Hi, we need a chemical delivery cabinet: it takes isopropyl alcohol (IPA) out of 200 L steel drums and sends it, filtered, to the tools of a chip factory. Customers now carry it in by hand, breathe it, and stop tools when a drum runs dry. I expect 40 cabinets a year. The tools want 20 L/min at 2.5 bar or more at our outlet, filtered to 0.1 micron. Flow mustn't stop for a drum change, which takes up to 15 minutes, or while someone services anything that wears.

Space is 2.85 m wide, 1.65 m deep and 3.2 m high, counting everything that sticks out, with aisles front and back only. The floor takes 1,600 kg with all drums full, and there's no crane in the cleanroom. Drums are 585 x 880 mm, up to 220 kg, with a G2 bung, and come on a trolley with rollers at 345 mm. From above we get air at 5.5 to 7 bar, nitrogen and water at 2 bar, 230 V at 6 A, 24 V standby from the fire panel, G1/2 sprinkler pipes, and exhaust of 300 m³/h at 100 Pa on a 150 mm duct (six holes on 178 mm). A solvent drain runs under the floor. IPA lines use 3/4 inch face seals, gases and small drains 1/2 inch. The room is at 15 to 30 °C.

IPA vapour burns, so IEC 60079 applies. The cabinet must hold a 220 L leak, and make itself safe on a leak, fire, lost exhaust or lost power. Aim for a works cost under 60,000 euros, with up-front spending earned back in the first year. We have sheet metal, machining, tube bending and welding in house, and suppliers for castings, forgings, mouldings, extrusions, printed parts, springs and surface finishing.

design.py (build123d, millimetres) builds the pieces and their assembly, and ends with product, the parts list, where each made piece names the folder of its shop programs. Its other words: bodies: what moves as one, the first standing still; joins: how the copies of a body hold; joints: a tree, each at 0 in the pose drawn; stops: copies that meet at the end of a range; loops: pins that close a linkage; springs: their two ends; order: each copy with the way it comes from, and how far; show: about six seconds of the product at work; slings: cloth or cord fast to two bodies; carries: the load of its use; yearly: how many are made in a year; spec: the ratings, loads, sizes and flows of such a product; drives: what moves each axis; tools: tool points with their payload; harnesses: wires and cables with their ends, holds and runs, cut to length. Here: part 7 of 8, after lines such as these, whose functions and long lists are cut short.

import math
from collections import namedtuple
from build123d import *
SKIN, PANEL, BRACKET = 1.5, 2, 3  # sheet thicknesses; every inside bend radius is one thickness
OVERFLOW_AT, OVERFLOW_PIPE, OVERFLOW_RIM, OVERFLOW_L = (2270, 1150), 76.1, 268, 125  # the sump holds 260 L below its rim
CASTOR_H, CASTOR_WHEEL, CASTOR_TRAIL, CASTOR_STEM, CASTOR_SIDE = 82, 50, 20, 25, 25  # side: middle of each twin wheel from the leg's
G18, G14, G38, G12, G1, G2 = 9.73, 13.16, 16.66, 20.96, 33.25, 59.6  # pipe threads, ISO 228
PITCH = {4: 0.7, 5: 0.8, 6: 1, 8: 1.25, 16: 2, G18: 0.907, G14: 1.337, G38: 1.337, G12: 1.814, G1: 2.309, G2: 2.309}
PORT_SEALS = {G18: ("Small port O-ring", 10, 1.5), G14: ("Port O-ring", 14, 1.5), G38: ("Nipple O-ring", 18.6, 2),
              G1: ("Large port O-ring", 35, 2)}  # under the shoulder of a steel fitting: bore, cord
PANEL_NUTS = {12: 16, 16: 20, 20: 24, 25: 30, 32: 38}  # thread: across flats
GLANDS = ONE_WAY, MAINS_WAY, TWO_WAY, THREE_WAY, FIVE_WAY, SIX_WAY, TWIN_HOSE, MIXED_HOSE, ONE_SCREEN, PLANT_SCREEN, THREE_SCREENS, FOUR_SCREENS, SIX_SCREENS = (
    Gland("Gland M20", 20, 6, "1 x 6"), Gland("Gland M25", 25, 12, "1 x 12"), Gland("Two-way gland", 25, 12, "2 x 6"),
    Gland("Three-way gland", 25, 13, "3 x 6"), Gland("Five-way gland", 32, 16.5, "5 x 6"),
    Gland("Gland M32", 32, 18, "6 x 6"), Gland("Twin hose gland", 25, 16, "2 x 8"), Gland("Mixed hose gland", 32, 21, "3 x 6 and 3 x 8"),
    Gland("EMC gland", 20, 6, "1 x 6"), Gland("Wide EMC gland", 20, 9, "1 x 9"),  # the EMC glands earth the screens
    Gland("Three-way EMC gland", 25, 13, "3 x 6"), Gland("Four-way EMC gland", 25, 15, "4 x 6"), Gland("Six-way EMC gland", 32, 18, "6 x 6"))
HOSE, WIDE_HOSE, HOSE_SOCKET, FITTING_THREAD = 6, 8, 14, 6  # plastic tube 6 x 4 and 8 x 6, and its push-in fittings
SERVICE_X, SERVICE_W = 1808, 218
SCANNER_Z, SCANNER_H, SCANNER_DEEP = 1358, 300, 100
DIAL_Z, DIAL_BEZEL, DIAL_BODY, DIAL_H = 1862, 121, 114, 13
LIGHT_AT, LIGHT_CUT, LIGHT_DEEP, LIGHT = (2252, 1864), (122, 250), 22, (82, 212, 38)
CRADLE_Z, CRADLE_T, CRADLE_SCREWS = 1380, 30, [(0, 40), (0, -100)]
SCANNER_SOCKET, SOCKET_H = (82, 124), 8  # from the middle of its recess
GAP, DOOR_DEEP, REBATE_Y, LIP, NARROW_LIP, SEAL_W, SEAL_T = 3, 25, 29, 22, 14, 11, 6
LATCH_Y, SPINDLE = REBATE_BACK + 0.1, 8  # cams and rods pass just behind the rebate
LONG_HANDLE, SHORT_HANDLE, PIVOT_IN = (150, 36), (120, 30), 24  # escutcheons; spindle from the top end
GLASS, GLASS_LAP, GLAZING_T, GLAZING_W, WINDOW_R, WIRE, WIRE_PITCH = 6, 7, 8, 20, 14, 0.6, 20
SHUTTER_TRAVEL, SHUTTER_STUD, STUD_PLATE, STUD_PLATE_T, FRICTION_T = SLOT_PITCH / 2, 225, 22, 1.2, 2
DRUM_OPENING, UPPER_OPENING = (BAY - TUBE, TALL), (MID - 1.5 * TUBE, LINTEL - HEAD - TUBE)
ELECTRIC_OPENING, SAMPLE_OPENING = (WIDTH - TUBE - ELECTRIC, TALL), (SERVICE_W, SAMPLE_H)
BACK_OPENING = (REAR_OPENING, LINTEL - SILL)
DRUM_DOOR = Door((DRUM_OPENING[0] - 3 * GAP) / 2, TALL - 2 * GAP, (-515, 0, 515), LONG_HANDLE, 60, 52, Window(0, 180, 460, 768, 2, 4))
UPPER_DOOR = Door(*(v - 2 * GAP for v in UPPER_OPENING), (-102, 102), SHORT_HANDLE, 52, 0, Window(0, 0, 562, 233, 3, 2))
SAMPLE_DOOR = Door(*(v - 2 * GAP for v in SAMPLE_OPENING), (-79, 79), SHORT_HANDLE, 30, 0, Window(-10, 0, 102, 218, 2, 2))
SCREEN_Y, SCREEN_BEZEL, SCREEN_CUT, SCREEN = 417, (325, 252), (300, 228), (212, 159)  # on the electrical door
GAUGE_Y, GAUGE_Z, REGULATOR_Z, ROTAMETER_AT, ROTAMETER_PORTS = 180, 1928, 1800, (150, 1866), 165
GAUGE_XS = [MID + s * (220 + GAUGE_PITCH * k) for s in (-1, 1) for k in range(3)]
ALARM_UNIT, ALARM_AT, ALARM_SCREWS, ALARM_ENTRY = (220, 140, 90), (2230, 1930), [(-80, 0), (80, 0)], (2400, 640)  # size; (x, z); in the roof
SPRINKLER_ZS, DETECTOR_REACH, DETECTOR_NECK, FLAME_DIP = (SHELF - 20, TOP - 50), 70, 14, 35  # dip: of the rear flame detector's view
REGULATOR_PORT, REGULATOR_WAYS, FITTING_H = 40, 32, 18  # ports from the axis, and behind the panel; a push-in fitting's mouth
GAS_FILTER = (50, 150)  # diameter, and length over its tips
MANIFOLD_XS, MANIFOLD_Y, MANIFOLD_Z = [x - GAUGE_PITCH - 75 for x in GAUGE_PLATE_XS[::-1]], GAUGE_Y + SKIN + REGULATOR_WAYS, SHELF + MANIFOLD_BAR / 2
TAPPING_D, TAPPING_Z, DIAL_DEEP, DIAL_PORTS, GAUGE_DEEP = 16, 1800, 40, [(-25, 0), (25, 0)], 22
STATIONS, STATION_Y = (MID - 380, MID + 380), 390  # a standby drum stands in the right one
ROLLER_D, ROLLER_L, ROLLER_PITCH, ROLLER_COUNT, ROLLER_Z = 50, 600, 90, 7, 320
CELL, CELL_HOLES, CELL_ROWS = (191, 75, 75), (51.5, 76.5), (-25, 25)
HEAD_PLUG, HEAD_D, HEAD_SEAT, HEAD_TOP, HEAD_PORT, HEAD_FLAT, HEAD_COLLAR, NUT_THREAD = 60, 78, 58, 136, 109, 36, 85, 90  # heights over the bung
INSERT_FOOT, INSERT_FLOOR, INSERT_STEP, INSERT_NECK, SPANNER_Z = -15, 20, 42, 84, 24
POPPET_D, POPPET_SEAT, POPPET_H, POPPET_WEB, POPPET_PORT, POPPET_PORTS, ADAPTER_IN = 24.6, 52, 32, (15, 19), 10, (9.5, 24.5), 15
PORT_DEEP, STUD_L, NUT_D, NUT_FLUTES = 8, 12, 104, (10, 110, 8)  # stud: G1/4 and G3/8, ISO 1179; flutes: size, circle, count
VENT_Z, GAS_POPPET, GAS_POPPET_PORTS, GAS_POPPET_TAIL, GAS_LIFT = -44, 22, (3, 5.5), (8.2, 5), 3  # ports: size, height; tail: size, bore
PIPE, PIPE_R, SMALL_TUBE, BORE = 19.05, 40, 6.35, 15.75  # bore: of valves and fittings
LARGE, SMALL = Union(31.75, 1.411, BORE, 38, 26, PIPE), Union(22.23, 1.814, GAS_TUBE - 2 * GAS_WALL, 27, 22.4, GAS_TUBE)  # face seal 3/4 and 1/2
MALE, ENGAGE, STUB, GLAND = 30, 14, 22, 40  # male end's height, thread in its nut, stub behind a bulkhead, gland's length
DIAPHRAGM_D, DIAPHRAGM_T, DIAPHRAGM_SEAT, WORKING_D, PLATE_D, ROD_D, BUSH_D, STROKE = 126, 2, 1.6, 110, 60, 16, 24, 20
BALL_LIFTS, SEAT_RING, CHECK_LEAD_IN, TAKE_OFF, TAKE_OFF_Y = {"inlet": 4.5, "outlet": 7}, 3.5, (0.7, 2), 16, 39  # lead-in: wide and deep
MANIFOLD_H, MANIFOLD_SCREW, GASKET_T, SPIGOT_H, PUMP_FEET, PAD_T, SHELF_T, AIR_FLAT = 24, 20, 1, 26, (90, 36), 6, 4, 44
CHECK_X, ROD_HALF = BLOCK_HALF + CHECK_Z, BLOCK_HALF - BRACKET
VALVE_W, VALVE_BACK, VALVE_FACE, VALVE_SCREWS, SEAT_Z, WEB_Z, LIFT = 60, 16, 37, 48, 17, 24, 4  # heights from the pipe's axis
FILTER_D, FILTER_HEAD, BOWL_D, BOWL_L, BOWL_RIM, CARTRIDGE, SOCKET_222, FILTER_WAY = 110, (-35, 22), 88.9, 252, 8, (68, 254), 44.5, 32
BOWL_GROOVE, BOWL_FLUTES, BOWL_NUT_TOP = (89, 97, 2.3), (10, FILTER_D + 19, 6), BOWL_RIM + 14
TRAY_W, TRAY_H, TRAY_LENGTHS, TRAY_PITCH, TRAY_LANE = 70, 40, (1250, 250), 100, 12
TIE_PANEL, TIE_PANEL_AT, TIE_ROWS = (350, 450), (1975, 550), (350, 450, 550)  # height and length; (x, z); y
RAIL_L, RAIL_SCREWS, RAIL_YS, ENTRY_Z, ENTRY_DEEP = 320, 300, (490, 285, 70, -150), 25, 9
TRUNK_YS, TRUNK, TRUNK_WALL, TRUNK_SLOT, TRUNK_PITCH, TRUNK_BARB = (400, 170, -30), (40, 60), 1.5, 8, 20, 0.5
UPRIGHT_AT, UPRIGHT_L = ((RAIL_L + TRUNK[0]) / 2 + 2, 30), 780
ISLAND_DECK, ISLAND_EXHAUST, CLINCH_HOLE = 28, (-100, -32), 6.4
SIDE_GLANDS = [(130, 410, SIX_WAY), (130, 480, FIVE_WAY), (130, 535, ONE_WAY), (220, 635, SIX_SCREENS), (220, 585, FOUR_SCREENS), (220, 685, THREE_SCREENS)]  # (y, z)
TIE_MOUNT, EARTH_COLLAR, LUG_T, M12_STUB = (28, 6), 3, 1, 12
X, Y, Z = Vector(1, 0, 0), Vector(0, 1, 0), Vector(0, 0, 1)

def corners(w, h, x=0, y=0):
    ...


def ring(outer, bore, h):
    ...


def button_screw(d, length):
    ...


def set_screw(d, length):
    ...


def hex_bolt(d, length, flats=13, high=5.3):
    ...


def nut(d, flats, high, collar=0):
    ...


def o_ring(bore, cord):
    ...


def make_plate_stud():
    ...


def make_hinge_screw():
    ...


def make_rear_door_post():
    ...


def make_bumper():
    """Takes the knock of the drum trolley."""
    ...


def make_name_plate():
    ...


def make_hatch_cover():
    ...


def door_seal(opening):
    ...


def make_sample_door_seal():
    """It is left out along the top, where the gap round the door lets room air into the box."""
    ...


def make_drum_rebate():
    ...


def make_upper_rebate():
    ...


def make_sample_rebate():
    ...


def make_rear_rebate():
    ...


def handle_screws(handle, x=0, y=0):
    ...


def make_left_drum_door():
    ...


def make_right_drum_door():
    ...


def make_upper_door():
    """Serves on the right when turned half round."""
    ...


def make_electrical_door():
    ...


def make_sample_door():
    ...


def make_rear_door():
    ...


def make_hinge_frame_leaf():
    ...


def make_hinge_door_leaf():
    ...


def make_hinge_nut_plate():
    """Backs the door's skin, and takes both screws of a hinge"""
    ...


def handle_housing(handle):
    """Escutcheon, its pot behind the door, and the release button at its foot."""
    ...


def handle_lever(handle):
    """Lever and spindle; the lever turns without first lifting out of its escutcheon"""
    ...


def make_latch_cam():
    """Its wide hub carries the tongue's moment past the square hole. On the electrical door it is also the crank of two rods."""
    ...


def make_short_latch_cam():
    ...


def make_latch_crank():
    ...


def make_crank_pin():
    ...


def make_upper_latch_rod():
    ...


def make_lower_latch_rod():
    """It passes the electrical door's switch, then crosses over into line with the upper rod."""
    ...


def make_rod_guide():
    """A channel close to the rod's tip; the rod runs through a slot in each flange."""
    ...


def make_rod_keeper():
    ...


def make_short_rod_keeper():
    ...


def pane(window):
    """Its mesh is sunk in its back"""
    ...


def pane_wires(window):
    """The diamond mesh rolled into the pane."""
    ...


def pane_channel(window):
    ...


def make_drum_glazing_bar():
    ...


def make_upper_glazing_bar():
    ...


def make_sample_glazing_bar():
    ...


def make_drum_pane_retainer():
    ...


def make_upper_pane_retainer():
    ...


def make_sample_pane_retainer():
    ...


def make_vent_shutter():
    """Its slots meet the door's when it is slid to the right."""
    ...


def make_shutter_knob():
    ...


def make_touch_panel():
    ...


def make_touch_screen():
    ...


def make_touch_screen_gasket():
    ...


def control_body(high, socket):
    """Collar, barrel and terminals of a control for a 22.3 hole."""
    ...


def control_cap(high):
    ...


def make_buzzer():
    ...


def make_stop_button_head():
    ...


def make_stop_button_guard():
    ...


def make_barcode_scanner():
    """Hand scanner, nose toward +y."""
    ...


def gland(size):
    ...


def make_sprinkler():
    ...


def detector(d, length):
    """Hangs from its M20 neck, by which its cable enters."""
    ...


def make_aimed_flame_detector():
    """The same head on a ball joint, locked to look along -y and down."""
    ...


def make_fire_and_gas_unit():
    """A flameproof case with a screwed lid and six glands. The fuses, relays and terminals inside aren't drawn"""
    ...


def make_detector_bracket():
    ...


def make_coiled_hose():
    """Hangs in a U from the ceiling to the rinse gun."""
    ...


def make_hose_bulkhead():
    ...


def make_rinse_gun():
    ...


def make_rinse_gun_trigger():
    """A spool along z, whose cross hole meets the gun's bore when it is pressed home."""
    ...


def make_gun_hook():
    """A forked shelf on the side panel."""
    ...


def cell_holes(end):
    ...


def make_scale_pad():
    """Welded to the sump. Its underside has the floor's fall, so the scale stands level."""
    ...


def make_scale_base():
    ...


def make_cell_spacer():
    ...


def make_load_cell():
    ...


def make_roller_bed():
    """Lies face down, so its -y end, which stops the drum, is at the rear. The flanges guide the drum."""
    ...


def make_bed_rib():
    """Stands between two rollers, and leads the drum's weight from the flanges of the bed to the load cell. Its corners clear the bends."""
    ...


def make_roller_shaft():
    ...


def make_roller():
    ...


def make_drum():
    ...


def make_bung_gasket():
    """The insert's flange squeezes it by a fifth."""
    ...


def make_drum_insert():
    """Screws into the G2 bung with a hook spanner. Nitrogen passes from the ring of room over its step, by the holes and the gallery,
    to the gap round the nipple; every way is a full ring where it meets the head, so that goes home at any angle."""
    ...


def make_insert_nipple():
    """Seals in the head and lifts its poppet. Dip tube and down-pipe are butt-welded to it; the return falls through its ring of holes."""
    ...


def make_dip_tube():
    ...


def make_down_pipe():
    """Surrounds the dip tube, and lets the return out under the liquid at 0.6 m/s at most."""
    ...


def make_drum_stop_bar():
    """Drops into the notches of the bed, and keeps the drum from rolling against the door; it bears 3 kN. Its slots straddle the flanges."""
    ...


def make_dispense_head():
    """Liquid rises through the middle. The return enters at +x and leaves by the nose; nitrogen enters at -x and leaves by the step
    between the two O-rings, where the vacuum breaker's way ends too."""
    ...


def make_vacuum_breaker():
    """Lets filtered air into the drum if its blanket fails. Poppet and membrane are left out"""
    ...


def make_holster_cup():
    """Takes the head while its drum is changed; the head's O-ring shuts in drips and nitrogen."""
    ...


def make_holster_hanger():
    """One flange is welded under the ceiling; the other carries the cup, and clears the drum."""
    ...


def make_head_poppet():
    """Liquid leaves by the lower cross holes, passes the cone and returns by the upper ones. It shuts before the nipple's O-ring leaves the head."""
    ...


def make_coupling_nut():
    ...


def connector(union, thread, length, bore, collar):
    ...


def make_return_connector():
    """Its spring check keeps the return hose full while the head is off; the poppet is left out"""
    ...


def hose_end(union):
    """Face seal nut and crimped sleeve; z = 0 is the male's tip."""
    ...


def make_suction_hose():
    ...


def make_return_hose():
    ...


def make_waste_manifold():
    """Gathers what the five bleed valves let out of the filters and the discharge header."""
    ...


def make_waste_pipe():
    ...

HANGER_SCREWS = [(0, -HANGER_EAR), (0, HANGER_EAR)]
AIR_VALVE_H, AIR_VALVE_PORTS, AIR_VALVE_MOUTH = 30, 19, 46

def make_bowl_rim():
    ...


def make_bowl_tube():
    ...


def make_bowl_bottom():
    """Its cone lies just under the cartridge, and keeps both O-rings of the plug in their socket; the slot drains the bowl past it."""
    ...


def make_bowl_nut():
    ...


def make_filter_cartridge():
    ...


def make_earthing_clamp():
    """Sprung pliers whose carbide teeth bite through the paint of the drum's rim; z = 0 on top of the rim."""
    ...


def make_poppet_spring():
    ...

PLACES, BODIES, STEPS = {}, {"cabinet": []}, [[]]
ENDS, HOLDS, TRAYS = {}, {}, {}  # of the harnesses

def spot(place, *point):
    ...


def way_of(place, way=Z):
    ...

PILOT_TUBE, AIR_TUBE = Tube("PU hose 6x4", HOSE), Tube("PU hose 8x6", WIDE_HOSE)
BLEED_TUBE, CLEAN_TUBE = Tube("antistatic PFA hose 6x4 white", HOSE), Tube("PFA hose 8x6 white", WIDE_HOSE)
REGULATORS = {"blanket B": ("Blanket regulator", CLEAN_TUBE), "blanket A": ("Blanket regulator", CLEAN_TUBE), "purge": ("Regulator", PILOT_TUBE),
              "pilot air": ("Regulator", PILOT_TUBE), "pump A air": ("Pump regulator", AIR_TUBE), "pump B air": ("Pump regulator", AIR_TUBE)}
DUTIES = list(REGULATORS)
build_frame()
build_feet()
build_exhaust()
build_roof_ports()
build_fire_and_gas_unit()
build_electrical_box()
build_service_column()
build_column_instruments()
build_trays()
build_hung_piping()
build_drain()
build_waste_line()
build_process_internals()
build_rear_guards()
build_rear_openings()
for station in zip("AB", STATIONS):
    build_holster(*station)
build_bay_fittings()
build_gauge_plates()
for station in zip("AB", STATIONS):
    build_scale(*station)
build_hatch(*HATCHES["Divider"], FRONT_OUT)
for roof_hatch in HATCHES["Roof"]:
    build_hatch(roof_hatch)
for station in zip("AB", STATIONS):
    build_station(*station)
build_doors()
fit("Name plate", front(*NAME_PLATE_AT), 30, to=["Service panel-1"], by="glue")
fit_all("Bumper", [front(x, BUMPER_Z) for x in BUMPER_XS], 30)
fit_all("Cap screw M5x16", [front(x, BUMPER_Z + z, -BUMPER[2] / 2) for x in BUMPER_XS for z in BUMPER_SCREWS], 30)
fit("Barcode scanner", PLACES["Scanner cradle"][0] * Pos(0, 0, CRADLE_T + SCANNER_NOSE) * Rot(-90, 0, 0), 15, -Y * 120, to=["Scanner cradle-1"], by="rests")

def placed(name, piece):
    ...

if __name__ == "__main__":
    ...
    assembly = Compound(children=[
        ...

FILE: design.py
        *placed("Waste manifold", make_waste_manifold()),  # Waste manifold
        *placed("Waste pipe", make_waste_pipe()),  # Waste pipe
        *placed("Bowl O-ring", o_ring(90, 3)),  # Bowl O-ring
        *placed("Filter cartridge", make_filter_cartridge()),  # Filter cartridge
        *placed("Cartridge O-ring", o_ring(38, 3.5)),  # Cartridge O-ring
        *placed("Bowl tube", make_bowl_tube()),  # Bowl tube
        *placed("Bowl rim", make_bowl_rim()),  # Bowl rim
        *placed("Bowl bottom", make_bowl_bottom()),  # Bowl bottom
        *placed("Bowl nut", make_bowl_nut()),  # Bowl nut
        *placed("Hatch cover", make_hatch_cover()),  # Hatch cover
        *placed("Lock nut M4", nut(4, 7, 3.2, 1.8)),  # Lock nut M4
        *placed("Sprinkler", make_sprinkler()),  # Sprinkler
        *placed("Vapour detector", detector(56, 110)),  # Vapour detector
        *placed("Fire and gas unit", make_fire_and_gas_unit()),  # Fire and gas unit
        *placed("Panel nut M20", nut(20, PANEL_NUTS[20], 4)),  # Panel nut M20
        *placed("Flame detector", detector(80, 95)),  # Flame detector
        *placed("Aimed flame detector", make_aimed_flame_detector()),  # Aimed flame detector

        *placed("Detector bracket", make_detector_bracket()),  # Detector bracket
        *placed("Gland M20", gland(ONE_WAY)),  # Gland M20
        *placed("Gland M25", gland(MAINS_WAY)),  # Gland M25
        *placed("Two-way gland", gland(TWO_WAY)),  # Two-way gland
        *placed("Five-way gland", gland(FIVE_WAY)),  # Five-way gland
        *placed("Three-way gland", gland(THREE_WAY)),  # Three-way gland
        *placed("Twin hose gland", gland(TWIN_HOSE)),  # Twin hose gland
        *placed("Mixed hose gland", gland(MIXED_HOSE)),  # Mixed hose gland
        *placed("EMC gland", gland(ONE_SCREEN)),  # EMC gland
        *placed("Wide EMC gland", gland(PLANT_SCREEN)),  # Wide EMC gland
        *placed("Three-way EMC gland", gland(THREE_SCREENS)),  # Three-way EMC gland
        *placed("Four-way EMC gland", gland(FOUR_SCREENS)),  # Four-way EMC gland
        *placed("Six-way EMC gland", gland(SIX_SCREENS)),  # Six-way EMC gland
        *placed("Gun hook", make_gun_hook()),  # Gun hook
        *placed("Hose bulkhead", make_hose_bulkhead()),  # Hose bulkhead
        *placed("Coiled hose", make_coiled_hose()),  # Coiled hose
        *placed("Rinse gun", make_rinse_gun()),  # Rinse gun
        *placed("Rinse gun trigger", make_rinse_gun_trigger()),  # Rinse gun trigger
        *placed("Scale pad", make_scale_pad()),  # Scale pad
        *placed("Scale base", make_scale_base()),  # Scale base
        *placed("Overload stop, thread lock", set_screw(8, 12)),  # Overload stop, thread lock
        *placed("Cell spacer", make_cell_spacer()),  # Cell spacer
        *placed("Load cell", make_load_cell()),  # Load cell
        *placed("Load cell bolt", hex_bolt(8, 30)),  # Load cell bolt
        *placed("Hexagon bolt M8x16", hex_bolt(8, 16)),  # Hexagon bolt M8x16
        *placed("Roller bed", make_roller_bed()),  # Roller bed
        *placed("Bed rib", make_bed_rib()),  # Bed rib
        *placed("Roller shaft", make_roller_shaft()),  # Roller shaft
        *placed("Roller", make_roller()),  # Roller
        *placed("Drum", make_drum()),  # Drum
        *placed("Bung gasket", make_bung_gasket()),  # Bung gasket
        *placed("Drum insert", make_drum_insert()),  # Drum insert
        *placed("Insert nipple", make_insert_nipple()),  # Insert nipple
        *placed("Dip tube", make_dip_tube()),  # Dip tube
        *placed("Down pipe", make_down_pipe()),  # Down pipe
        *placed("Nipple O-ring", o_ring(*PORT_SEALS[G38][1:])),  # Nipple O-ring
        *placed("Drum stop bar", make_drum_stop_bar()),  # Drum stop bar
        *placed("Earthing clamp", make_earthing_clamp()),  # Earthing clamp
        *placed("Dispense head", make_dispense_head()),  # Dispense head
        *placed("Vacuum breaker", make_vacuum_breaker()),  # Vacuum breaker
        *placed("Holster hanger", make_holster_hanger()),  # Holster hanger
        *placed("Holster cup", make_holster_cup()),  # Holster cup
        *placed("Head O-ring", o_ring(72.6, 3)),  # Head O-ring
        *placed("Nose O-ring", o_ring(54.6, 3)),  # Nose O-ring
        *placed("Coupling nut", make_coupling_nut()),  # Coupling nut
        *placed("Head poppet", make_head_poppet()),  # Head poppet
        *placed("Poppet spring", make_poppet_spring()),  # Poppet spring
        *placed("Suction connector", connector(LARGE, G1, ADAPTER_IN, BORE, 45)),  # Suction connector
        *placed("Large port O-ring", o_ring(*PORT_SEALS[G1][1:])),  # Large port O-ring
        *placed("Port O-ring", o_ring(*PORT_SEALS[G14][1:])),  # Port O-ring
        *placed("Small port O-ring", o_ring(*PORT_SEALS[G18][1:])),  # Small port O-ring
        *placed("Return connector", make_return_connector()),  # Return connector
        *placed("Hose end", hose_end(LARGE)),  # Hose end
        *placed("Suction hose", make_suction_hose()),  # Suction hose
        *placed("Return hose", make_return_hose()),  # Return hose
        *placed("Rear door post", make_rear_door_post()),  # Rear door post
        *placed("Rear rebate", make_rear_rebate()),  # Rear rebate
        *placed("Rear door seal", door_seal(BACK_OPENING)),  # Rear door seal
        *placed("Rear door", make_rear_door()),  # Rear door
        *placed("Long handle housing", handle_housing(LONG_HANDLE)),  # Long handle housing
        *placed("Long handle", handle_lever(LONG_HANDLE)),  # Long handle
        *placed("Latch cam", make_latch_cam()),  # Latch cam
        *placed("Cam screw", button_screw(5, 10)),  # Cam screw
        *placed("Hinge frame leaf", make_hinge_frame_leaf()),  # Hinge frame leaf
        *placed("Hinge door leaf", make_hinge_door_leaf()),  # Hinge door leaf
        *placed("Hinge screw", make_hinge_screw()),  # Hinge screw
        *placed("Hinge nut plate", make_hinge_nut_plate()),  # Hinge nut plate
        *placed("Drum rebate", make_drum_rebate()),  # Drum rebate
        *placed("Rod keeper", make_rod_keeper()),  # Rod keeper
        *placed("Short rod keeper", make_short_rod_keeper()),  # Short rod keeper
        *placed("Drum door seal", door_seal(DRUM_OPENING)),  # Drum door seal
        *placed("Left drum door", make_left_drum_door()),  # Left drum door
        *placed("Rod guide", make_rod_guide()),  # Rod guide
        *placed("Plate stud", make_plate_stud()),  # Plate stud
        *placed("Vent shutter", make_vent_shutter()),  # Vent shutter
        *placed("Shutter knob", make_shutter_knob()),  # Shutter knob
        *placed("Friction washer", ring(30, 4.3, FRICTION_T)),  # Friction washer
        *placed("Drum glazing bar", make_drum_glazing_bar()),  # Drum glazing bar
        *placed("Drum pane", pane(DRUM_DOOR.window)),  # Drum pane
        *placed("Drum pane wires", pane_wires(DRUM_DOOR.window)),  # Drum pane wires
        *placed("Drum pane channel", pane_channel(DRUM_DOOR.window)),  # Drum pane channel
        *placed("Drum pane retainer", make_drum_pane_retainer()),  # Drum pane retainer
        *placed("Latch crank", make_latch_crank()),  # Latch crank
        *placed("Upper latch rod", make_upper_latch_rod()),  # Upper latch rod
        *placed("Crank pin", make_crank_pin()),  # Crank pin
        *placed("Lower latch rod", make_lower_latch_rod()),  # Lower latch rod
        *placed("Upper rebate", make_upper_rebate()),  # Upper rebate
        *placed("Upper door seal", door_seal(UPPER_OPENING)),  # Upper door seal
        *placed("Upper door", make_upper_door()),  # Upper door
        *placed("Upper glazing bar", make_upper_glazing_bar()),  # Upper glazing bar
        *placed("Upper pane", pane(UPPER_DOOR.window)),  # Upper pane
        *placed("Upper pane wires", pane_wires(UPPER_DOOR.window)),  # Upper pane wires
        *placed("Upper pane channel", pane_channel(UPPER_DOOR.window)),  # Upper pane channel
        *placed("Upper pane retainer", make_upper_pane_retainer()),  # Upper pane retainer
        *placed("Short handle housing", handle_housing(SHORT_HANDLE)),  # Short handle housing
        *placed("Short handle", handle_lever(SHORT_HANDLE)),  # Short handle
        *placed("Right drum door", make_right_drum_door()),  # Right drum door
        *placed("Sample rebate", make_sample_rebate()),  # Sample rebate
        *placed("Sample door seal", make_sample_door_seal()),  # Sample door seal
        *placed("Sample door", make_sample_door()),  # Sample door
        *placed("Sample glazing bar", make_sample_glazing_bar()),  # Sample glazing bar
        *placed("Sample pane", pane(SAMPLE_DOOR.window)),  # Sample pane
        *placed("Sample pane wires", pane_wires(SAMPLE_DOOR.window)),  # Sample pane wires
        *placed("Sample pane channel", pane_channel(SAMPLE_DOOR.window)),  # Sample pane channel
        *placed("Sample pane retainer", make_sample_pane_retainer()),  # Sample pane retainer
        *placed("Short latch cam", make_short_latch_cam()),  # Short latch cam
        *placed("Electrical door seal", door_seal(ELECTRIC_OPENING)),  # Electrical door seal
        *placed("Electrical door", make_electrical_door()),  # Electrical door
        *placed("Touch panel", make_touch_panel()),  # Touch panel
        *placed("Touch screen", make_touch_screen()),  # Touch screen
        *placed("Touch screen gasket", make_touch_screen_gasket()),  # Touch screen gasket
        *placed("Power lamp", control_body(11, 9)),  # Power lamp
        *placed("Power lamp lens", control_cap(13)),  # Power lamp lens
        *placed("Buzzer", make_buzzer()),  # Buzzer
        *placed("Stop button guard", make_stop_button_guard()),  # Stop button guard
        *placed("Reset button", control_body(11, 9)),  # Reset button
        *placed("Reset button head", control_cap(8)),  # Reset button head
        *placed("Stop button", control_body(11, 9)),  # Stop button
        *placed("Stop button head", make_stop_button_head()),  # Stop button head
        *placed("Control nut", ring(29, 22, 6)),  # Control nut
        *placed("Name plate", make_name_plate()),  # Name plate
        *placed("Bumper", make_bumper()),  # Bumper
        *placed("Barcode scanner", make_barcode_scanner()),  # Barcode scanner
    ])

# ======================================================================== The product

PIECES = {}
STEEL, WETTED, BRUSHED, POLISHED = "stainless steel 304", "stainless steel 316L", "stainless steel", "chrome"


def made(material, finish, names, **more):
    for name in names.split(", "):
        PIECES[name] = {"folder": name.lower().replace(" ", "_"), "material": material, "finish": finish, **more}


def unit(sold_as, *parts):
    """A bought unit; each part is (name, material, finish, grams, thread, ...)."""
    for name, material, finish, grams, *threads in parts:
        PIECES[name] = {"bought": sold_as, "material": material, "finish": finish, "grams": grams, **({"threads": threads} if threads else {})}


def male(d, pitch, z0, z1, at=(0, 0)):
    return {"male": True, "d": d, "pitch": pitch, "from": [*at, z0], "to": [*at, z1]}


def female(d, pitch, z0, z1, at=(0, 0)):
    return {**male(d, pitch, z0, z1, at), "male": False}


def union_male(union, tip=MALE, way=1):
    return male(union.thread, union.pitch, way * (tip - 19), way * (tip - 4.8))


def union_nut(union):
    return female(union.thread, union.pitch, -ENGAGE, 0)


def exhaust_port(z, at):
    return female(G14, PITCH[G14], z, z - PORT_DEEP, at)


# Sawn tube and bar, TIG welded
made(STEEL, BRUSHED, "Front left post, Front right post, Rear left post, Rear right post, Rear door post, Bay post, Jamb post, "
     "Left inner post, Middle inner post, Divider post, Right inner post, "
     "Base rail, Base side rail, Base cross rail, Long rail, Sill strut, Top side rail, Bay rail, Column top rail, Top cross rail, "
     "Electrical header, Mullion, Wall rail, Drum glazing bar, Upper glazing bar, Sample glazing bar, Sample duct")
# Laser-cut and folded sheet
made(STEEL, BRUSHED, "Foot plate, Sump wall, Plinth, Rear plinth, Side panel, Service panel, Scanner recess, Valve recess, Sample box, Light recess, Roof, "
     "Hatch cover, Shelf, Divider, Left partition, Middle partition, Right partition, Gauge panel, Gauge plate, Sensor tab, Gun hook, "
     "Drum rebate, Upper rebate, Electrical rebate, Sample rebate, Rear rebate, Left drum door, Right drum door, Upper door, "
     "Electrical door, Sample door, Rear door, Latch cam, Short latch cam, Latch crank, Upper latch rod, Lower latch rod, Rod guide, "
     "Rod keeper, Drum pane retainer, Upper pane retainer, Sample pane retainer, Vent shutter, Duct collar, Damper spool, Damper blade, "
     "Damper quadrant, Damper lever, Scale pad, Scale base, Cell spacer, Roller bed, Valve bracket, Pump shelf, Inner diaphragm plate, "
     "Electrical box, Electrical box end, Gland plate, Plate bearer, Tube tray, Short tube tray, Sample box end, "
     "Bumper backing, Tie panel, Sprinkler collar, Duct lip, Lifting plug, Bed rib, Left sump floor, Right sump floor, Sump gutter, Sump flashing, "
     "Hinge nut plate, Detector bracket, Holster hanger, Short rod keeper")
made("galvanised steel DX51D", "zinc steel", "Back plate")
made("acrylic", "white plastic", "Name plate")
made("rubber EPDM", "black rubber", "Pump pad, Duct gasket")
made("rubber FFKM", "black rubber", "Manifold gasket")
made("PTFE", "white plastic", "Check seat, Pump bush")
# Electropolished tube
made(WETTED, POLISHED, "Wall bend, Long suction pipe, Short suction pipe, Suction header, Pump bend, Pipe nipple, Return riser, "
     "Filter bend, Down pipe, Supply pipe, Outlet bend, Loop pipe, Relief pipe, Return pipe, Sample drain, Sample line, "
     "Sample link, Sample spout, Dip tube, Gas riser, Air header, Nitrogen header, Bowl tube, Waste pipe")
made("PVC", "#2b3134 plastic", "Water riser")
# Turned and milled
made(STEEL, BRUSHED, "Shutter knob, Damper shaft, Damper handle, Sprinkler drop, Short sprinkler drop, Drum stop bar, Gas manifold, "
     "Tapping boss, Spring plate, Damper dome, Holster cup")
made("UHMW-PE", "#dfe08a plastic", "Bumper")
made(WETTED, POLISHED, "Insert nipple, Pump chamber, Pump manifold, Manifold plug, Damper housing, Bowl rim, Bowl bottom, Waste manifold, Blanket block, Valve body")
made(WETTED, POLISHED, "Drum insert", threads=[male(G2, PITCH[G2], INSERT_FOOT, -1.5), male(NUT_THREAD, 3, 37, HEAD_SEAT)])
made(WETTED, POLISHED, "Dispense head", threads=[female(G1, PITCH[G1], HEAD_TOP, HEAD_TOP - ADAPTER_IN - 1)])
made("PVDF", "white plastic", "Coupling nut", threads=[female(NUT_THREAD, 3, -20, -5)])
made("PCTFE", "white plastic", "Head poppet, Gas poppet")
made("PCTFE", "white plastic", "Valve plug", threads=[male(6, 1, WEB_Z + 1, WEB_Z + 9)])
made(STEEL, BRUSHED, "Valve piston", threads=[female(6, 1, WEB_Z + 1, WEB_Z + 11)])
made("aluminium 6061-T6", "aluminium", "Pump block, Valve bonnet, Valve cap, Setting cap")
made(WETTED, POLISHED, "Pump rod", threads=[female(8, 1.25, s * ROD_HALF, s * (ROD_HALF - 18)) for s in (-1, 1)])
made(WETTED, POLISHED, "Outer diaphragm plate", threads=[male(8, 1.25, -19, -3)])
made(WETTED, POLISHED, "Filter head", threads=[male(FILTER_D, 2, FILTER_HEAD[0], FILTER_HEAD[0] + 16)])
made(STEEL, BRUSHED, "Bowl nut", threads=[female(FILTER_D, 2, BOWL_NUT_TOP, 4)])
made(STEEL, BRUSHED, "Poppet spring, Check spring, Relief spring")
made("spring steel", "blackened steel", "Valve spring, Setting spring, Loop spring")
made("FR4", "green plastic", "Interface board")

for piece, size in {
        "Hinge screw": "ISO10642 M5x16", "Lock nut M4": "ISO10511 M4", "Button screw M4x6": "ISO7380 M4x6",
        "Cam screw": "ISO7380 M5x10", "Board screw": "ISO7380 M3x6", "Cap screw M5x16": "ISO4762 M5x16", "Manifold screw": "ISO4762 M5x40",
        "Valve screw": "ISO4762 M6x100", "Back plate screw": "ISO4762 M6x12", "Damper clamp screw": "ISO4017 M6x16",
        "Cap screw M6x20": "ISO4762 M6x20", "Chamber screw": "ISO4762 M6x35",
        "Hexagon bolt M8x16": "ISO4017 M8x16", "Load cell bolt": "ISO4017 M8x30", "Setting screw": "ISO4017 M8x25",
        "Setting lock nut": "ISO4035 M8", "Wing nut": "DIN315 M6", "Board standoff": "STANDOFF M3x10", "Hatch stud": "STUD M4x12",
        "Earth nut": "ISO7040 M6", "Clinch nut": "CLINCH M5", "Overload stop, thread lock": "ISO4026 M8x12"}.items():
    PIECES[piece] = {"bought": size, "material": STEEL, "finish": BRUSHED}
for piece, size in {"Stem O-ring": "10.5x2", "Piston O-ring": "44.5x3", "Rod O-ring": "15.6x2", "Head O-ring": "72.6x3", "Nose O-ring": "54.6x3", "Bowl O-ring": "90x3",
                    "Cartridge O-ring": "38x3.5", "Seat O-ring": "22.5x2", **{name: f"{bore}x{cord}" for name, bore, cord in PORT_SEALS.values()}}.items():
    PIECES[piece] = {"bought": f"ORING {size}", "material": "rubber FFKM", "finish": "black rubber"}

# Feet and door fittings
unit("levelling foot M16 x 100, stainless base 80, rubber pad, 800 kg",
     ("Levelling foot", STEEL, POLISHED, 550, male(16, 2, 50, 145)))
unit("low heavy-duty castor, twin nylon wheels 50 x 37, stem M20 x 25, 600 kg",
     ("Castor fork", STEEL, BRUSHED, 710, male(20, 2.5, 0, CASTOR_STEM)), ("Castor wheel", "PA6", "black plastic", 75))
unit("cast stainless surface hinge 50 x 50 x 5, four M5", ("Hinge frame leaf", STEEL, POLISHED, 55), ("Hinge door leaf", STEEL, POLISHED, 42))
for size, handle, grams in (("Long", LONG_HANDLE, 260), ("Short", SHORT_HANDLE, 180)):
    unit(f"stainless swing handle {handle[0]} x {handle[1]}, quarter turn, square 8",
         (f"{size} handle housing", STEEL, POLISHED, grams, *[female(4, 0.7, 0, 5.2, at) for at in handle_screws(handle)]),
         (f"{size} handle", STEEL, BRUSHED, grams / 2, female(5, 0.8, -LATCH_Y - BRACKET + 0.2, -LATCH_Y + 9)))
unit("shoulder screw 6 x 4, M5, stainless", ("Crank pin", STEEL, BRUSHED, 4, male(5, 0.8, 0, -3)))
unit("spot-weld stud M4 x 12 on a base of 22, stainless A2", ("Plate stud", STEEL, BRUSHED, 4.5, male(4, 0.7, 2, 12)))
unit("nylon washer 4.3 x 30 x 2", ("Friction washer", "PA6", "white plastic", 1.6))
for kind, (w, h) in (("Drum", DRUM_OPENING), ("Upper", UPPER_OPENING), ("Electrical", ELECTRIC_OPENING), ("Sample", SAMPLE_OPENING), ("Rear", BACK_OPENING)):
    unit(f"EPDM sponge strip {SEAL_W} x {SEAL_T}, self-adhesive, joined to a frame {w:.0f} x {h:.0f}", (f"{kind} door seal", "foam", "black rubber", round(0.03 * (w + h))))
for kind, door in (("Drum", DRUM_DOOR), ("Upper", UPPER_DOOR), ("Sample", SAMPLE_DOOR)):
    w, h = (v + 2 * GLASS_LAP for v in door.window[2:4])
    unit(f"wired glass {w} x {h} x 6 in an EPDM edge channel", (f"{kind} pane", "glass", "clear", round(w * h * GLASS * 0.0025)),
         (f"{kind} pane wires", STEEL, BRUSHED, round(w * h * 0.0002)), (f"{kind} pane channel", "rubber EPDM", "black rubber", round(0.27 * (w + h))))

# Instruments and controls
DIAL_THREADS = [female(5, PITCH[5], -DIAL_DEEP - FITTING_H, -DIAL_DEEP - 2, at) for at in DIAL_PORTS]
unit("differential pressure gauge 121, 0 to 250 Pa",
     ("Exhaust dial case", "aluminium A380", "#2a2c2e paint", 420, male(DIAL_BODY, 1.5, 0, -DIAL_DEEP), *DIAL_THREADS),
     ("Exhaust dial face", "aluminium 5052-H32", "white paint", 28), ("Exhaust dial glass", "acrylic", "clear", 14))
unit(f"panel clamp ring {DIAL_BODY}", ("Exhaust dial ring", "aluminium 6061-T6", "aluminium", 42, female(DIAL_BODY, 1.5, 0, 6)))
for name, sold_as in (("Pressure gauge", "flush pressure gauge 52, 0 to 10 bar, back entry"), ("Blanket gauge", "flush capsule gauge 52, 0 to 250 mbar, back entry")):
    unit(sold_as, (f"{name} case", "aluminium A380", "#2a2c2e paint", 90, male(52, 1.5, 0, -GAUGE_DEEP)), (f"{name} face", "aluminium 5052-H32", "white paint", 6))
unit("gauge mounting ring M52 x 1.5", ("Pressure gauge ring", "aluminium 6061-T6", "aluminium", 14, female(52, 1.5, 0, 6)))
unit("wall signal light, three tiers, LED 24 V 3 W",
     ("Signal light", "ABS", "#dcdcc8 plastic", 300, *[female(4, 0.7, 0, 8, (0, s * 0.4 * LIGHT[1])) for s in (-1, 1)]),
     ("Red lens", "PC", "#7a2030 plastic", 20), ("Amber lens", "PC", "#94802c plastic", 20), ("Green lens", "PC", "#35e8a8 plastic", 20))
unit("HMI touch terminal 10.4 inch, cut-out 300 x 228, 24 V 14 W",
     ("Touch panel", "PC-ABS V0", "#a9adab plastic", 2200, *[female(4, 0.7, 0, 5.5, at) for at in corners(SCREEN_CUT[0] + 12, SCREEN_CUT[1] - 40)]),
     ("Touch screen", "glass", "#2f6fe0 plastic", 170), ("Touch screen gasket", "rubber EPDM", "black rubber", 10))
BARREL = male(22, 1.5, 0, -14)
unit("signal lamp 22 mm, LED, 24 V, white", ("Power lamp", "PA6", POLISHED, 25, BARREL), ("Power lamp lens", "PC", "white plastic", 4))
unit("panel buzzer 22 mm, 24 V 0.5 W", ("Buzzer", "PA6", "black plastic", 25, BARREL))
unit("push button 22 mm, momentary, yellow, 1 NO", ("Reset button", "PA6", POLISHED, 40, BARREL), ("Reset button head", "PA6", "#eac43a plastic", 4))
unit("emergency stop button, round barrel 22, low head 40, twist release, 2 NC",
     ("Stop button", "PA6", "black plastic", 42, BARREL), ("Stop button head", "PA6", "#b3222e plastic", 14))
unit("guard collar 86 for a stop button", ("Stop button guard", "PC", "#8f939f plastic", 40))
unit("fixing ring M22 x 1.5", ("Control nut", "PA6", "grey plastic", 4, female(22, 1.5, 0, 6)))
unit("bulkhead socket M8, 4 pins, thread M12", ("Scanner socket", "brass C360", POLISHED, 14, male(12, 1.5, 0, -12)))
unit("cordless barcode scanner", ("Barcode scanner", "PC-ABS", "black plastic", 220))
unit("charging and radio base for a barcode scanner, RS-232, 10 to 30 V 3 W",
     ("Scanner cradle", "PC-ABS", "black plastic", 260, *[female(4, 0.7, 0, 8, at) for at in CRADLE_SCREWS]))
for name, part, finish, sold_as in (("Sample cock", "lever", "white plastic", "angle plug valve"), ("Sample throttle", "knob", "black plastic", "angle metering valve")):
    unit(f"{sold_as} 1/4 tube, 316L, panel mounting", (name, WETTED, POLISHED, 150, male(16, 1.5, 0, 14)), (f"{name} {part}", WETTED, finish, 45))
unit("valve tag with nylon tie", ("Valve tag", "PA6", "#eef0a8 plastic", 5))
for size, flats in PANEL_NUTS.items():
    unit(f"lock nut M{size} x 1.5, nickel-plated brass", (f"Panel nut M{size}", "brass C360", POLISHED, round(0.4 * size), female(size, 1.5, 0, 4)))
for piece, size, _, insert in GLANDS:
    unit(f"{'EMC ' * ('EMC' in piece)}cable gland M{size} x 1.5, nickel-plated brass, IP68, sealing insert for {insert}",
         (piece, "brass C360", POLISHED, 2.5 * size, male(size, 1.5, 0, -10)))

# Gas, water, exhaust and safety
for name, rating in (("Regulator", "0.2 to 7 bar, 6"), ("Pump regulator", "0.5 to 7 bar, 8"), ("Blanket regulator", "10 to 150 mbar, seat 1.4 (44 L/min wide open), 8")):
    unit(f"bulkhead pressure regulator {rating} mm push-in ports",
         (name, "aluminium A380", "#d5d6d0 paint", 260, male(36, 1.5, 0, 14)), (f"{name} knob", "acetal (POM)", "#c9cbc2 plastic", 30))
unit("in-line gas filter 0.01 um, 600 L/min, face seal 1/2 male ends, 316L",
     ("Gas filter", WETTED, POLISHED, 480, *[union_male(SMALL, GAS_FILTER[1] / 2, s) for s in (-1, 1)]))
unit("face seal gland, nut and gasket 1/2, tube 12.7, 316L", ("Gas union gland", WETTED, POLISHED, 75, union_nut(SMALL)))
PORT_THREAD = male(G14, PITCH[G14], 0, -FITTING_THREAD)
unit("blanking plug G1/4 with PTFE seal, 316L", ("Blanking plug", WETTED, BRUSHED, 15, male(G14, PITCH[G14], 0, -PORT_DEEP)))
unit("sintered stainless silencer G1/4", ("Silencer", STEEL, BRUSHED, 20, PORT_THREAD))
unit("push-in pneumatic fitting G1/4, 8 mm tube", ("Blanket fitting", "PFA", "white plastic", 9, PORT_THREAD))
unit("push-in pneumatic fitting G1/8, 8 mm tube", ("Wide air fitting", "PFA", "white plastic", 6, male(G18, PITCH[G18], 0, -FITTING_THREAD)))
unit("regulator panel nut M36 x 1.5", ("Regulator nut", "acetal (POM)", "#d5d6d0 plastic", 8, female(36, 1.5, 0, 8)))
unit("acrylic rotameter, nitrogen 2 to 25 L/min",
     ("Rotameter", "acrylic", "clear", 300, *[male(16, 1.5, 0, -18, (0, s * ROTAMETER_PORTS / 2)) for s in (-1, 1)]))
unit("duct band clamp 150 with hand knob", ("Duct band", STEEL, POLISHED, 160), ("Duct band knob", "PA6", "#d8dc3c plastic", 20))
unit("pressed duct elbow 150, 90 degrees, one lip and one flange, stainless", ("Duct elbow", STEEL, BRUSHED, 1800))
unit("plug valve 1/2, face seal nut to tube fitting, 316L", ("Gas valve", WETTED, POLISHED, 250, union_nut(SMALL)), ("Gas valve handle", WETTED, "black plastic", 50))
unit("true-union valve 25, PVC, with tank connector M32",
     ("Water valve", "PVC", "#2b3134 plastic", 300, male(32, 1.5, 0, -22)), ("Water valve handle", "PVC", "#9c2a30 plastic", 70))
unit("PVC reducer M32 to push-in 8 mm tube", ("Water reducer", "PVC", "#2b3134 plastic", 25, female(32, 1.5, -12, 0)))
unit("bulkhead push-in fitting M16 with sintered diffuser", ("Purge inlet", "brass C360", POLISHED, 55, male(16, 1.5, 0, -10)))
unit("Ex px purge controller with 200 Pa vent, neck M32, Ex e terminals in, potted lead out, 230 V 3 W, 2-pole contacts 10 A",
     ("Purge controller", "aluminium A356", "light grey paint", 1900, male(32, 1.5, 0, -10)))
unit("gas charging valve G1/8 with cap", ("Charging valve", STEEL, BRUSHED, 20, male(G18, PITCH[G18], 0, -6)))
unit("PVC elbow 25, solvent sockets", ("Water elbow", "PVC", "#2b3134 plastic", 35))
for name, size, length, grams in (("Power conduit", 32, 900, 900), ("Signal conduit", 25, 600, 390)):
    unit(f"flameproof flexible conduit M{size} x {length} with barrier gland", (name, "rubber CR", "black rubber", grams),
         (f"{name} union", "brass C360", "brass", grams / 3, male(size, 1.5, 0, -14)), (f"{name} socket", "brass C360", "brass", grams / 3))
unit("pendent sprinkler G1/2, 68 C, K 80", ("Sprinkler", "brass CW617N", POLISHED, 70, male(G12, 1.814, 0, 13)))
NECK_THREAD = male(20, 1.5, 0, DETECTOR_NECK)
unit("catalytic vapour detector, Ex d, gland and screw terminals in its neck, 24 V 2 W, 4-20 mA and trip contact", ("Vapour detector", "stainless steel 316", BRUSHED, 900, NECK_THREAD))
unit("UV/IR flame detector, Ex d, potted lead, 24 V 3 W, alarm and trip contacts", ("Flame detector", "aluminium A356", "red paint", 1000, NECK_THREAD))
unit("UV/IR flame detector on a swivel, Ex d, potted lead, 24 V 3 W, alarm and trip contacts", ("Aimed flame detector", "aluminium A356", "red paint", 1150, NECK_THREAD))
unit("fire and gas alarm unit, Ex d, four fused detector channels, volt-free contacts, isolated 4-20 mA repeats, 24 V 14 W",
     ("Fire and gas unit", "aluminium A356", "red paint", 2800, *[female(6, PITCH[6], 0, 14, at) for at in ALARM_SCREWS]))
unit("low-pressure switch G1/4 with bonded seal, opens under 20 mbar, NAMUR", ("Blanket switch", WETTED, BRUSHED, 160, male(G14, PITCH[G14], 0, -STUD_L)))
unit("vacuum breaker G1/8 with PTFE seal and 0.2 um filter, opens at -20 mbar, 40 L/min", ("Vacuum breaker", WETTED, POLISHED, 70, male(G18, PITCH[G18], 0, -FITTING_THREAD)))
unit("inductive sensor M18, NAMUR, 5 mm", ("Door switch", STEEL, BRUSHED, 70, male(18, 1, 0, -30)))
unit("short inductive sensor M18, NAMUR, 5 mm", ("Rear door switch", STEEL, BRUSHED, 60, male(18, 1, 0, -30)))
unit("optical leak switch M18, NAMUR", ("Leak switch", "PFA", "white plastic", 45, male(18, 1, 0, -35)))
unit("sensor lock nut M18 x 1, stainless", ("Sensor nut", STEEL, BRUSHED, 8, female(18, 1, 0, 4)))
unit("PFA rinse gun with coiled hose 8 x 6 and bulkhead M20", ("Rinse gun", "PFA", "white plastic", 180), ("Rinse gun trigger", "PFA", "white plastic", 8),
     ("Coiled hose", "PFA", "white plastic", 300), ("Hose bulkhead", "PFA", "white plastic", 25, male(20, 1.5, 0, 14)))

# Drum stations and piping
unit("platform load cell 500 kg, Ex ia, 191 long, eight M8",
     ("Load cell", "aluminium 6061-T6", "aluminium", 2200, *[female(8, 1.25, CELL[2], 0, at) for at in cell_holes(-1) + cell_holes(1)]))
unit("conveyor roller 50 x 1.5, stainless, 600 between frames, tapped M8",
     ("Roller shaft", STEEL, BRUSHED, 550, *[female(8, 1.25, s * ROLLER_L / 2, s * (ROLLER_L / 2 - 16)) for s in (-1, 1)]), ("Roller", STEEL, BRUSHED, 1250))
unit("tight-head steel drum 200 L, bung G2", ("Drum", "steel DC01", "black paint", 18000))
PIECES["Drum"]["prop"] = True
unit("bung gasket G2, EPDM", ("Bung gasket", "rubber EPDM", "black rubber", 3))
unit("O-ring connector G1 to face seal 3/4 male, 316L", ("Suction connector", WETTED, POLISHED, 230, male(G1, 2.309, 0, -ADAPTER_IN), union_male(LARGE)))
unit("spring check valve 0.07 bar, G3/8 to face seal 3/4 male, 316L", ("Return connector", WETTED, POLISHED, 190, male(G38, PITCH[G38], 0, -STUD_L), union_male(LARGE)))
unit(f"convoluted antistatic PFA hose {LARGE.hose} with face seal ends and gaskets", ("Hose end", WETTED, POLISHED, 150, union_nut(LARGE)),
     ("Suction hose", "PFA", "white plastic", 120), ("Return hose", "PFA", "white plastic", 110))  # drawn smooth
for name in ("Suction hose", "Return hose"):
    PIECES[name]["flexible"] = True
unit("weld bulkhead, face seal 3/4 male to tube 19.05, 316L", ("Liquid bulkhead", WETTED, POLISHED, 190, union_male(LARGE)))
unit("weld bulkhead, face seal 1/2 male to tube 12.7, 316L", ("Gas bulkhead", WETTED, POLISHED, 100, union_male(SMALL)))
unit(f"long weld ferrule {OVERFLOW_PIPE} x {OVERFLOW_L} for a drain, ISO 2852, 304", ("Overflow ferrule", STEEL, BRUSHED, 430))
unit("hexagonal tube clamp 19.05 with stem and weld plate, stainless",
     ("Pipe hanger", STEEL, BRUSHED, 175, *[female(5, PITCH[5], -0.5, -5, at) for at in HANGER_SCREWS]),
     ("Pipe hanger cap", STEEL, BRUSHED, 60, *[male(5, PITCH[5], 0, -7, at) for at in HANGER_SCREWS]))
unit("weld spigot, face seal 3/4 male, 316L", ("Pump spigot", WETTED, POLISHED, 140, union_male(LARGE, SPIGOT_H)))
unit("face seal gland, nut and gasket 3/4, tube 19.05, 316L", ("Union gland", WETTED, POLISHED, 170, union_nut(LARGE)))
unit("butt-weld tee 19.05, 316L electropolished", ("Weld tee", WETTED, POLISHED, 150))
unit("butt-weld tee 19.05 with G1/4 port, 316L electropolished", ("Instrument tee", WETTED, POLISHED, 170, female(G14, 1.337, 28, 14)))
unit("butt-weld reducing tee 19.05 x 6.35, 316L electropolished", ("Sample tee", WETTED, POLISHED, 140))
unit("three-piece quarter-turn valve, tube 19.05 weld ends, 316L", ("Hand valve", WETTED, POLISHED, 650), ("Hand valve lever", WETTED, "#2a55a5 plastic", 220))
unit("pressure transmitter G1/4, 0 to 10 bar, 4-20 mA, Ex ia", ("Pressure transmitter", WETTED, BRUSHED, 120, male(G14, 1.337, 0, -12)))
unit("turbine flow meter 3 to 40 L/min, tube 19.05 weld ends, 4-20 mA, Ex ia", ("Flow meter", WETTED, BRUSHED, 1900))
unit("push-in pneumatic fitting M5, 6 mm tube", ("Pilot fitting", STEEL, BRUSHED, 6, male(5, 0.8, 0, -3.5)))
unit("push-in pneumatic fitting G1/8, 6 mm tube", ("Air fitting", "PFA", "white plastic", 6, male(G18, 0.907, 0, -6)))
unit("push-in pneumatic run tee M5, swivelling, 6 mm tube", ("Tee fitting", STEEL, BRUSHED, 16, male(5, 0.8, 0, -3.5)))
unit("convoluted valve diaphragm 50, EPDM-coated cloth, PTFE-faced", ("Valve diaphragm", "rubber EPDM", "white rubber", 3))
unit("convoluted pump diaphragm 126 with rim bead, EPDM-coated cloth, PTFE-faced", ("Pump diaphragm", "rubber EPDM", "white rubber", 40))
unit("dished damper diaphragm 126 with rim bead, EPDM-coated cloth, PTFE-faced", ("Damper diaphragm", "rubber EPDM", "white rubber", 40))
unit("PTFE ball 19.05", ("Check ball", "PTFE", "white plastic", 8))
unit("air-piloted 5/2 valve, flange mounting, 700 L/min",
     ("Pump air valve", "aluminium 6061-T6", "aluminium", 200, exhaust_port(AIR_VALVE_H, (AIR_VALVE_PORTS, 0)),
      female(G18, PITCH[G18], AIR_VALVE_H, AIR_VALVE_H - PORT_DEEP)))
unit("air-piloted 3/2 valve, normally closed, swivel nipple G1/8, push-in ports, 700 L/min",
     ("Pump dump valve", "aluminium 6061-T6", "aluminium", 85, male(G18, PITCH[G18], 0, -FITTING_THREAD)))
unit("filter cartridge 10 inch, PTFE membrane 0.1 um, 222 plug", ("Filter cartridge", "PP", "white plastic", 280))
unit("angle plug valve G1/8 to 6 mm tube, 316L", ("Bleed valve", WETTED, POLISHED, 45, male(G18, 0.907, 0, -7)), ("Bleed valve knob", WETTED, "black plastic", 20))

# Electrics
unit(f"top-hat rail 35 x 7.5, {RAIL_L} long", ("Mounting rail", "galvanised steel DX51D", "zinc steel", 110))
for duct, cover, length in (("Wire duct", "Duct cover", RAIL_L), ("Upright wire duct", "Upright duct cover", UPRIGHT_L)):
    unit(f"slotted wire duct {TRUNK[0]} x {TRUNK[1]}, {length} long", (duct, "PVC", "grey plastic", round(0.22 * length)))
    unit(f"snap-on cover for wire duct {TRUNK[0]}, {length} long", (cover, "PVC", "grey plastic", round(0.09 * length)))
unit("self-adhesive cable tie mount 28 x 28", ("Tie mount", "PA6", "white plastic", 2.5))
unit("weld-on earth stud M6 with contact collar, base 22", ("Earth stud", STEEL, BRUSHED, 8.5, male(6, 1, EARTH_COLLAR, 15.5)))
unit("static earthing clamp for drums, stainless, carbide teeth, with lead", ("Earthing clamp", STEEL, BRUSHED, 170))

unit("valve island, twelve 3/2 pilot solenoids 24 V 0.6 W, supply pressure switch, 6 mm ports",
     ("Pilot valve island", "aluminium 6061-T6", "aluminium", 1900, exhaust_port(ISLAND_DECK, ISLAND_EXHAUST)))
for piece, sold_as, grams in (
        ("Rail end stop", "rail end clamp", 12), ("Main isolator", "rail switch-disconnector 2-pole 25 A 230 V", 160),
        ("Circuit breaker", "circuit breaker 2-pole C6 230 V", 230), ("Power supply", "rail power supply 24 V 5 A 120 W", 432),
        ("Contactor", "rail contactor 4-pole 12 A, 45 wide, coil 24 V DC", 480), ("Rail partition", "rail partition plate for Ex i circuits", 60),
        ("Safety relay", "configurable stop monitoring module, two-channel stop and six trip inputs, 45 wide, 24 V 3 W", 340),
        ("Pressure switch", "rail differential pressure switch 20 to 300 Pa, 24 V, changeover, two 6 mm ports", 95),
        ("PLC", "compact PLC, 20 in, 12 out, Ethernet, RS-232, 24 V 12 W", 420),
        ("Digital module", "PLC extension, 8 in, 12 out, 24 V 3 W", 310),
        ("Analogue module", "PLC extension, four 4-20 mA inputs, 24 V 2 W", 190), ("Weighing module", "isolating load cell transmitter, Ex ia, 24 V, 4-20 mA", 150),
        ("Safety barrier", "isolating NAMUR amplifier, two channels, Ex ia, 24 V", 150),
        ("Loop barrier", "isolating transmitter supply, two channels 4-20 mA, Ex ia, 24 V", 150),
        ("Terminal strip", "30 rail terminals 2.5 mm2 24 A", 240), ("Distribution block", "12 bridged rail terminals 2.5 mm2 24 A", 110),
        ("Earth terminal strip", "3 rail earth terminals 2.5 mm2", 35), ("Electronic breaker", "electronic circuit breaker 24 V, four channels of 2 A", 130)):
    unit(sold_as, (piece, "PA6-GF30 V0", "light grey plastic", grams))


def line(side, lift):
    """The air valves of one drum, pump and filter; nitrogen follows the liquid that is drawn."""
    return {f"{kind} {side} valve": lift for kind in ("drum", "pump", "filter", "return")} | {f"blanket {side} check valve": min(lift, GAS_LIFT)}


def stroke(side, way):
    """The chamber that the rod moves toward delivers, while the other fills."""
    checks = (("right", "outlet", 1), ("left", "inlet", 1), ("left", "outlet", -1), ("right", "inlet", -1))
    balls = {f"pump {side} {hand} {port} ball": BALL_LIFTS[port] * (way == s) for hand, port, s in checks}
    return {"move": {f"pump {side}": way * STROKE / 2, **balls}, "seconds": 0.25}


SHUTTERS = ("left vent shutter", "right vent shutter")
OPENED = ("left drum door", "right drum door", "left upper door", "right upper door", "electrical door", "sample door", "rear door A", "rear door B", "rear door C")

COLUMN_FITTED, DECK_FITTED = "Tee fitting-2", "Rinse gun-1"  # the last pieces that go into the service column, and in before the gauge plates
SCANNER_CORD = {
    "name": "Scanner cord", "after": COLUMN_FITTED,
    "ends": {"base": {"on": "Scanner cradle-1", "by": "lead", "at": spot(PLACES["Scanner cradle"][0], 0, 74, 12), "out": Z},
             "plug": {"on": "Scanner socket-1", "by": "M8 4", "at": spot(PLACES["Scanner socket"][0], 0, 0, SOCKET_H), "out": -Y}},
    "runs": [["base", 330, *[[SERVICE_X + x, y, SCANNER_Z + z] for x, y, z in ((24, 85, 124), (48, 78, 85), (68, 64, 42), (90, 40, 90))], "plug"]],
    "cables": [{"kind": "4x0.14 cable", "d": 4, "from": "base", "to": "plug", "amps": 0.15}]}


def along(tray, lane, first, last, across):
    """The stretch of a run that is tied to a tray, from one row of slots to another; across is the bundle's size."""
    piece, place = TRAYS[tray]
    rows, stretch = [*range(first, last, 2 if last > first else -2), last], []
    for before, row in zip([first, *rows], rows):
        name = f"{tray} {'ab'[lane > 0]}{row}"
        HOLDS.setdefault(name, {"tie": piece, "at": spot(place, lane * TRAY_LANE, row * TRAY_PITCH, across / 2 + 0.3), "along": way_of(place, Y)})
        stretch += [abs(row - before) * (TRAY_PITCH + 1), name]
    return stretch[1:]


def to_box(gland, across, first=-1):
    """The stretch of a run that is tied to the panel, from one of its rows to the last before a gland in the side of the box."""
    x, z, rows = TIE_PANEL_AT[0] - across / 2 - 0.3, SIDE_GLANDS[gland - 1][1], (TIE_ROWS[first], TIE_ROWS[0])
    HOLDS.update({f"panel {gland} at {y}": {"tie": "Tie panel-1", "at": [x, y, z], "along": Y} for y in rows})
    return [f"panel {gland} at {rows[0]}", rows[0] - rows[1] + 1, f"panel {gland} at {rows[1]}"]


def harness(name, after, runs, **conductors):
    stations = [station for run in runs for station in (run["via"] if isinstance(run, dict) else run) if isinstance(station, str)]
    return {"name": name, "after": after, "ends": {end: ENDS[end] for end in stations if end in ENDS},
            "holds": {hold: HOLDS[hold] for hold in stations if hold in HOLDS}, "runs": runs, **conductors}


def tubing(name, after, runs, tube=PILOT_TUBE, lines=None):
    """lines: the two ends and the tube of each; if they aren't given, one leads from the start to each other end."""
    laid = harness(name, after, runs)
    source, *targets = laid["ends"]
    return laid | {"cables": [{**kind._asdict(), "from": a, "to": b} for a, b, kind in lines or [(source, end, tube) for end in targets]]}


TUBING = [
    tubing("Pilot air to pumps and filters", "@filter bowl B", [
        {"via": ["island 1", 290, "box 1", 275, [1955, 175, 410], *to_box(1, 18)[::-1], 194, "wall 1"], "cover": "ties"},
        ["wall 1", 190, [1935, 815, 412], *along("low", 1, -1, 0, 12), 230, "pump A valve"],
        ["low b0", 510, [1600, 960, 560], "pump A"],
        ["wall 1", 280, [1940, 840, 420], "pump B valve"],
        ["wall 1", 560, [1950, 840, 415], [1880, 1000, 580], "pump B"],
        ["wall 1", 360, [1965, 820, 425], [1990, 830, 520], *along("up", -1, -5, -3, 12), 215, "filter A valve"],
        [*along("up", -1, -3, 3, 6), 300, "filter B valve"]]),
    tubing("Pilot air to drums and supply", "@filter bowl B", [
        {"via": ["island 2", 380, "box 2", 275, [1955, 175, 480], *to_box(2, 16.5)[::-1], 194, "wall 2", 375, *along("up", 1, -4, 5, 16.5),
                 225, *along("top", 1, -6, -5, 16.5), *along("top", 1, -5, -2, 15)[1:]], "cover": "ties"},
        [*along("top", 1, -2, 0, 13), *along("top", 1, 0, 5, 12)[1:], 660, [340, 880, 1600], "drum A valve"],
        ["top b5", 460, [540, 890, 1680], "return A valve"],
        ["top b0", 520, [1135, 815, 1795], [1090, 900, 1680], "drum B valve"],
        ["top b-2", 430, [1300, 900, 1680], "return B valve"],
        ["top b-5", 400, [1590, 900, 1880], [1575, 905, 2010], "supply valve"]]),
    *[tubing(f"Pilot of dump valve {side}", "@filter bowl B", [[f"pump {side} valve branch", 170, f"pump {side} dump"]]) for side in "AB"],
    *[tubing(f"Feed of {duty}", DECK_FITTED, [[f"{duty} feed", 320, [x - 185, 245, 1748], [x - 115, 262, 1760], f"{duty} in"]], tube)
      for x, (duty, (_, tube)) in zip(GAUGE_XS, REGULATORS.items())],
    *[tubing(f"Gauge tube of {duty}", f"Regulator nut-{k}", [[f"{duty} tap", 150, [x, MANIFOLD_Y + 42, GAUGE_Z - 28], f"{duty} gauge"]])
      for k, (x, duty) in enumerate(zip(GAUGE_XS, DUTIES), 1)],
    tubing("Purge to rotameter", DECK_FITTED, [["purge out", 400, [364, 240, 1810], [330, 262, 1850], [190, 290, 1830], "rotameter in"]]),
    tubing("Nitrogen to block A", DECK_FITTED, [["blanket A out", 470, [528, 240, 1820], [480, 290, 1850], [390, 330, 1850], [305, 300, 1780], "block A in"]], CLEAN_TUBE),
    tubing("Nitrogen to block B", DECK_FITTED, [["blanket B out", 570, [800, 290, 1830], [960, 330, 1840], [1050, 305, 1780], "block B in"]], CLEAN_TUBE),
    *[tubing(f"Blanket of drum {side}", f"@dispense head {side}", [[f"block {side} out", 395, [x - 175, 200, 1380], f"head {side}"]], CLEAN_TUBE)
      for side, x in zip("AB", STATIONS)],
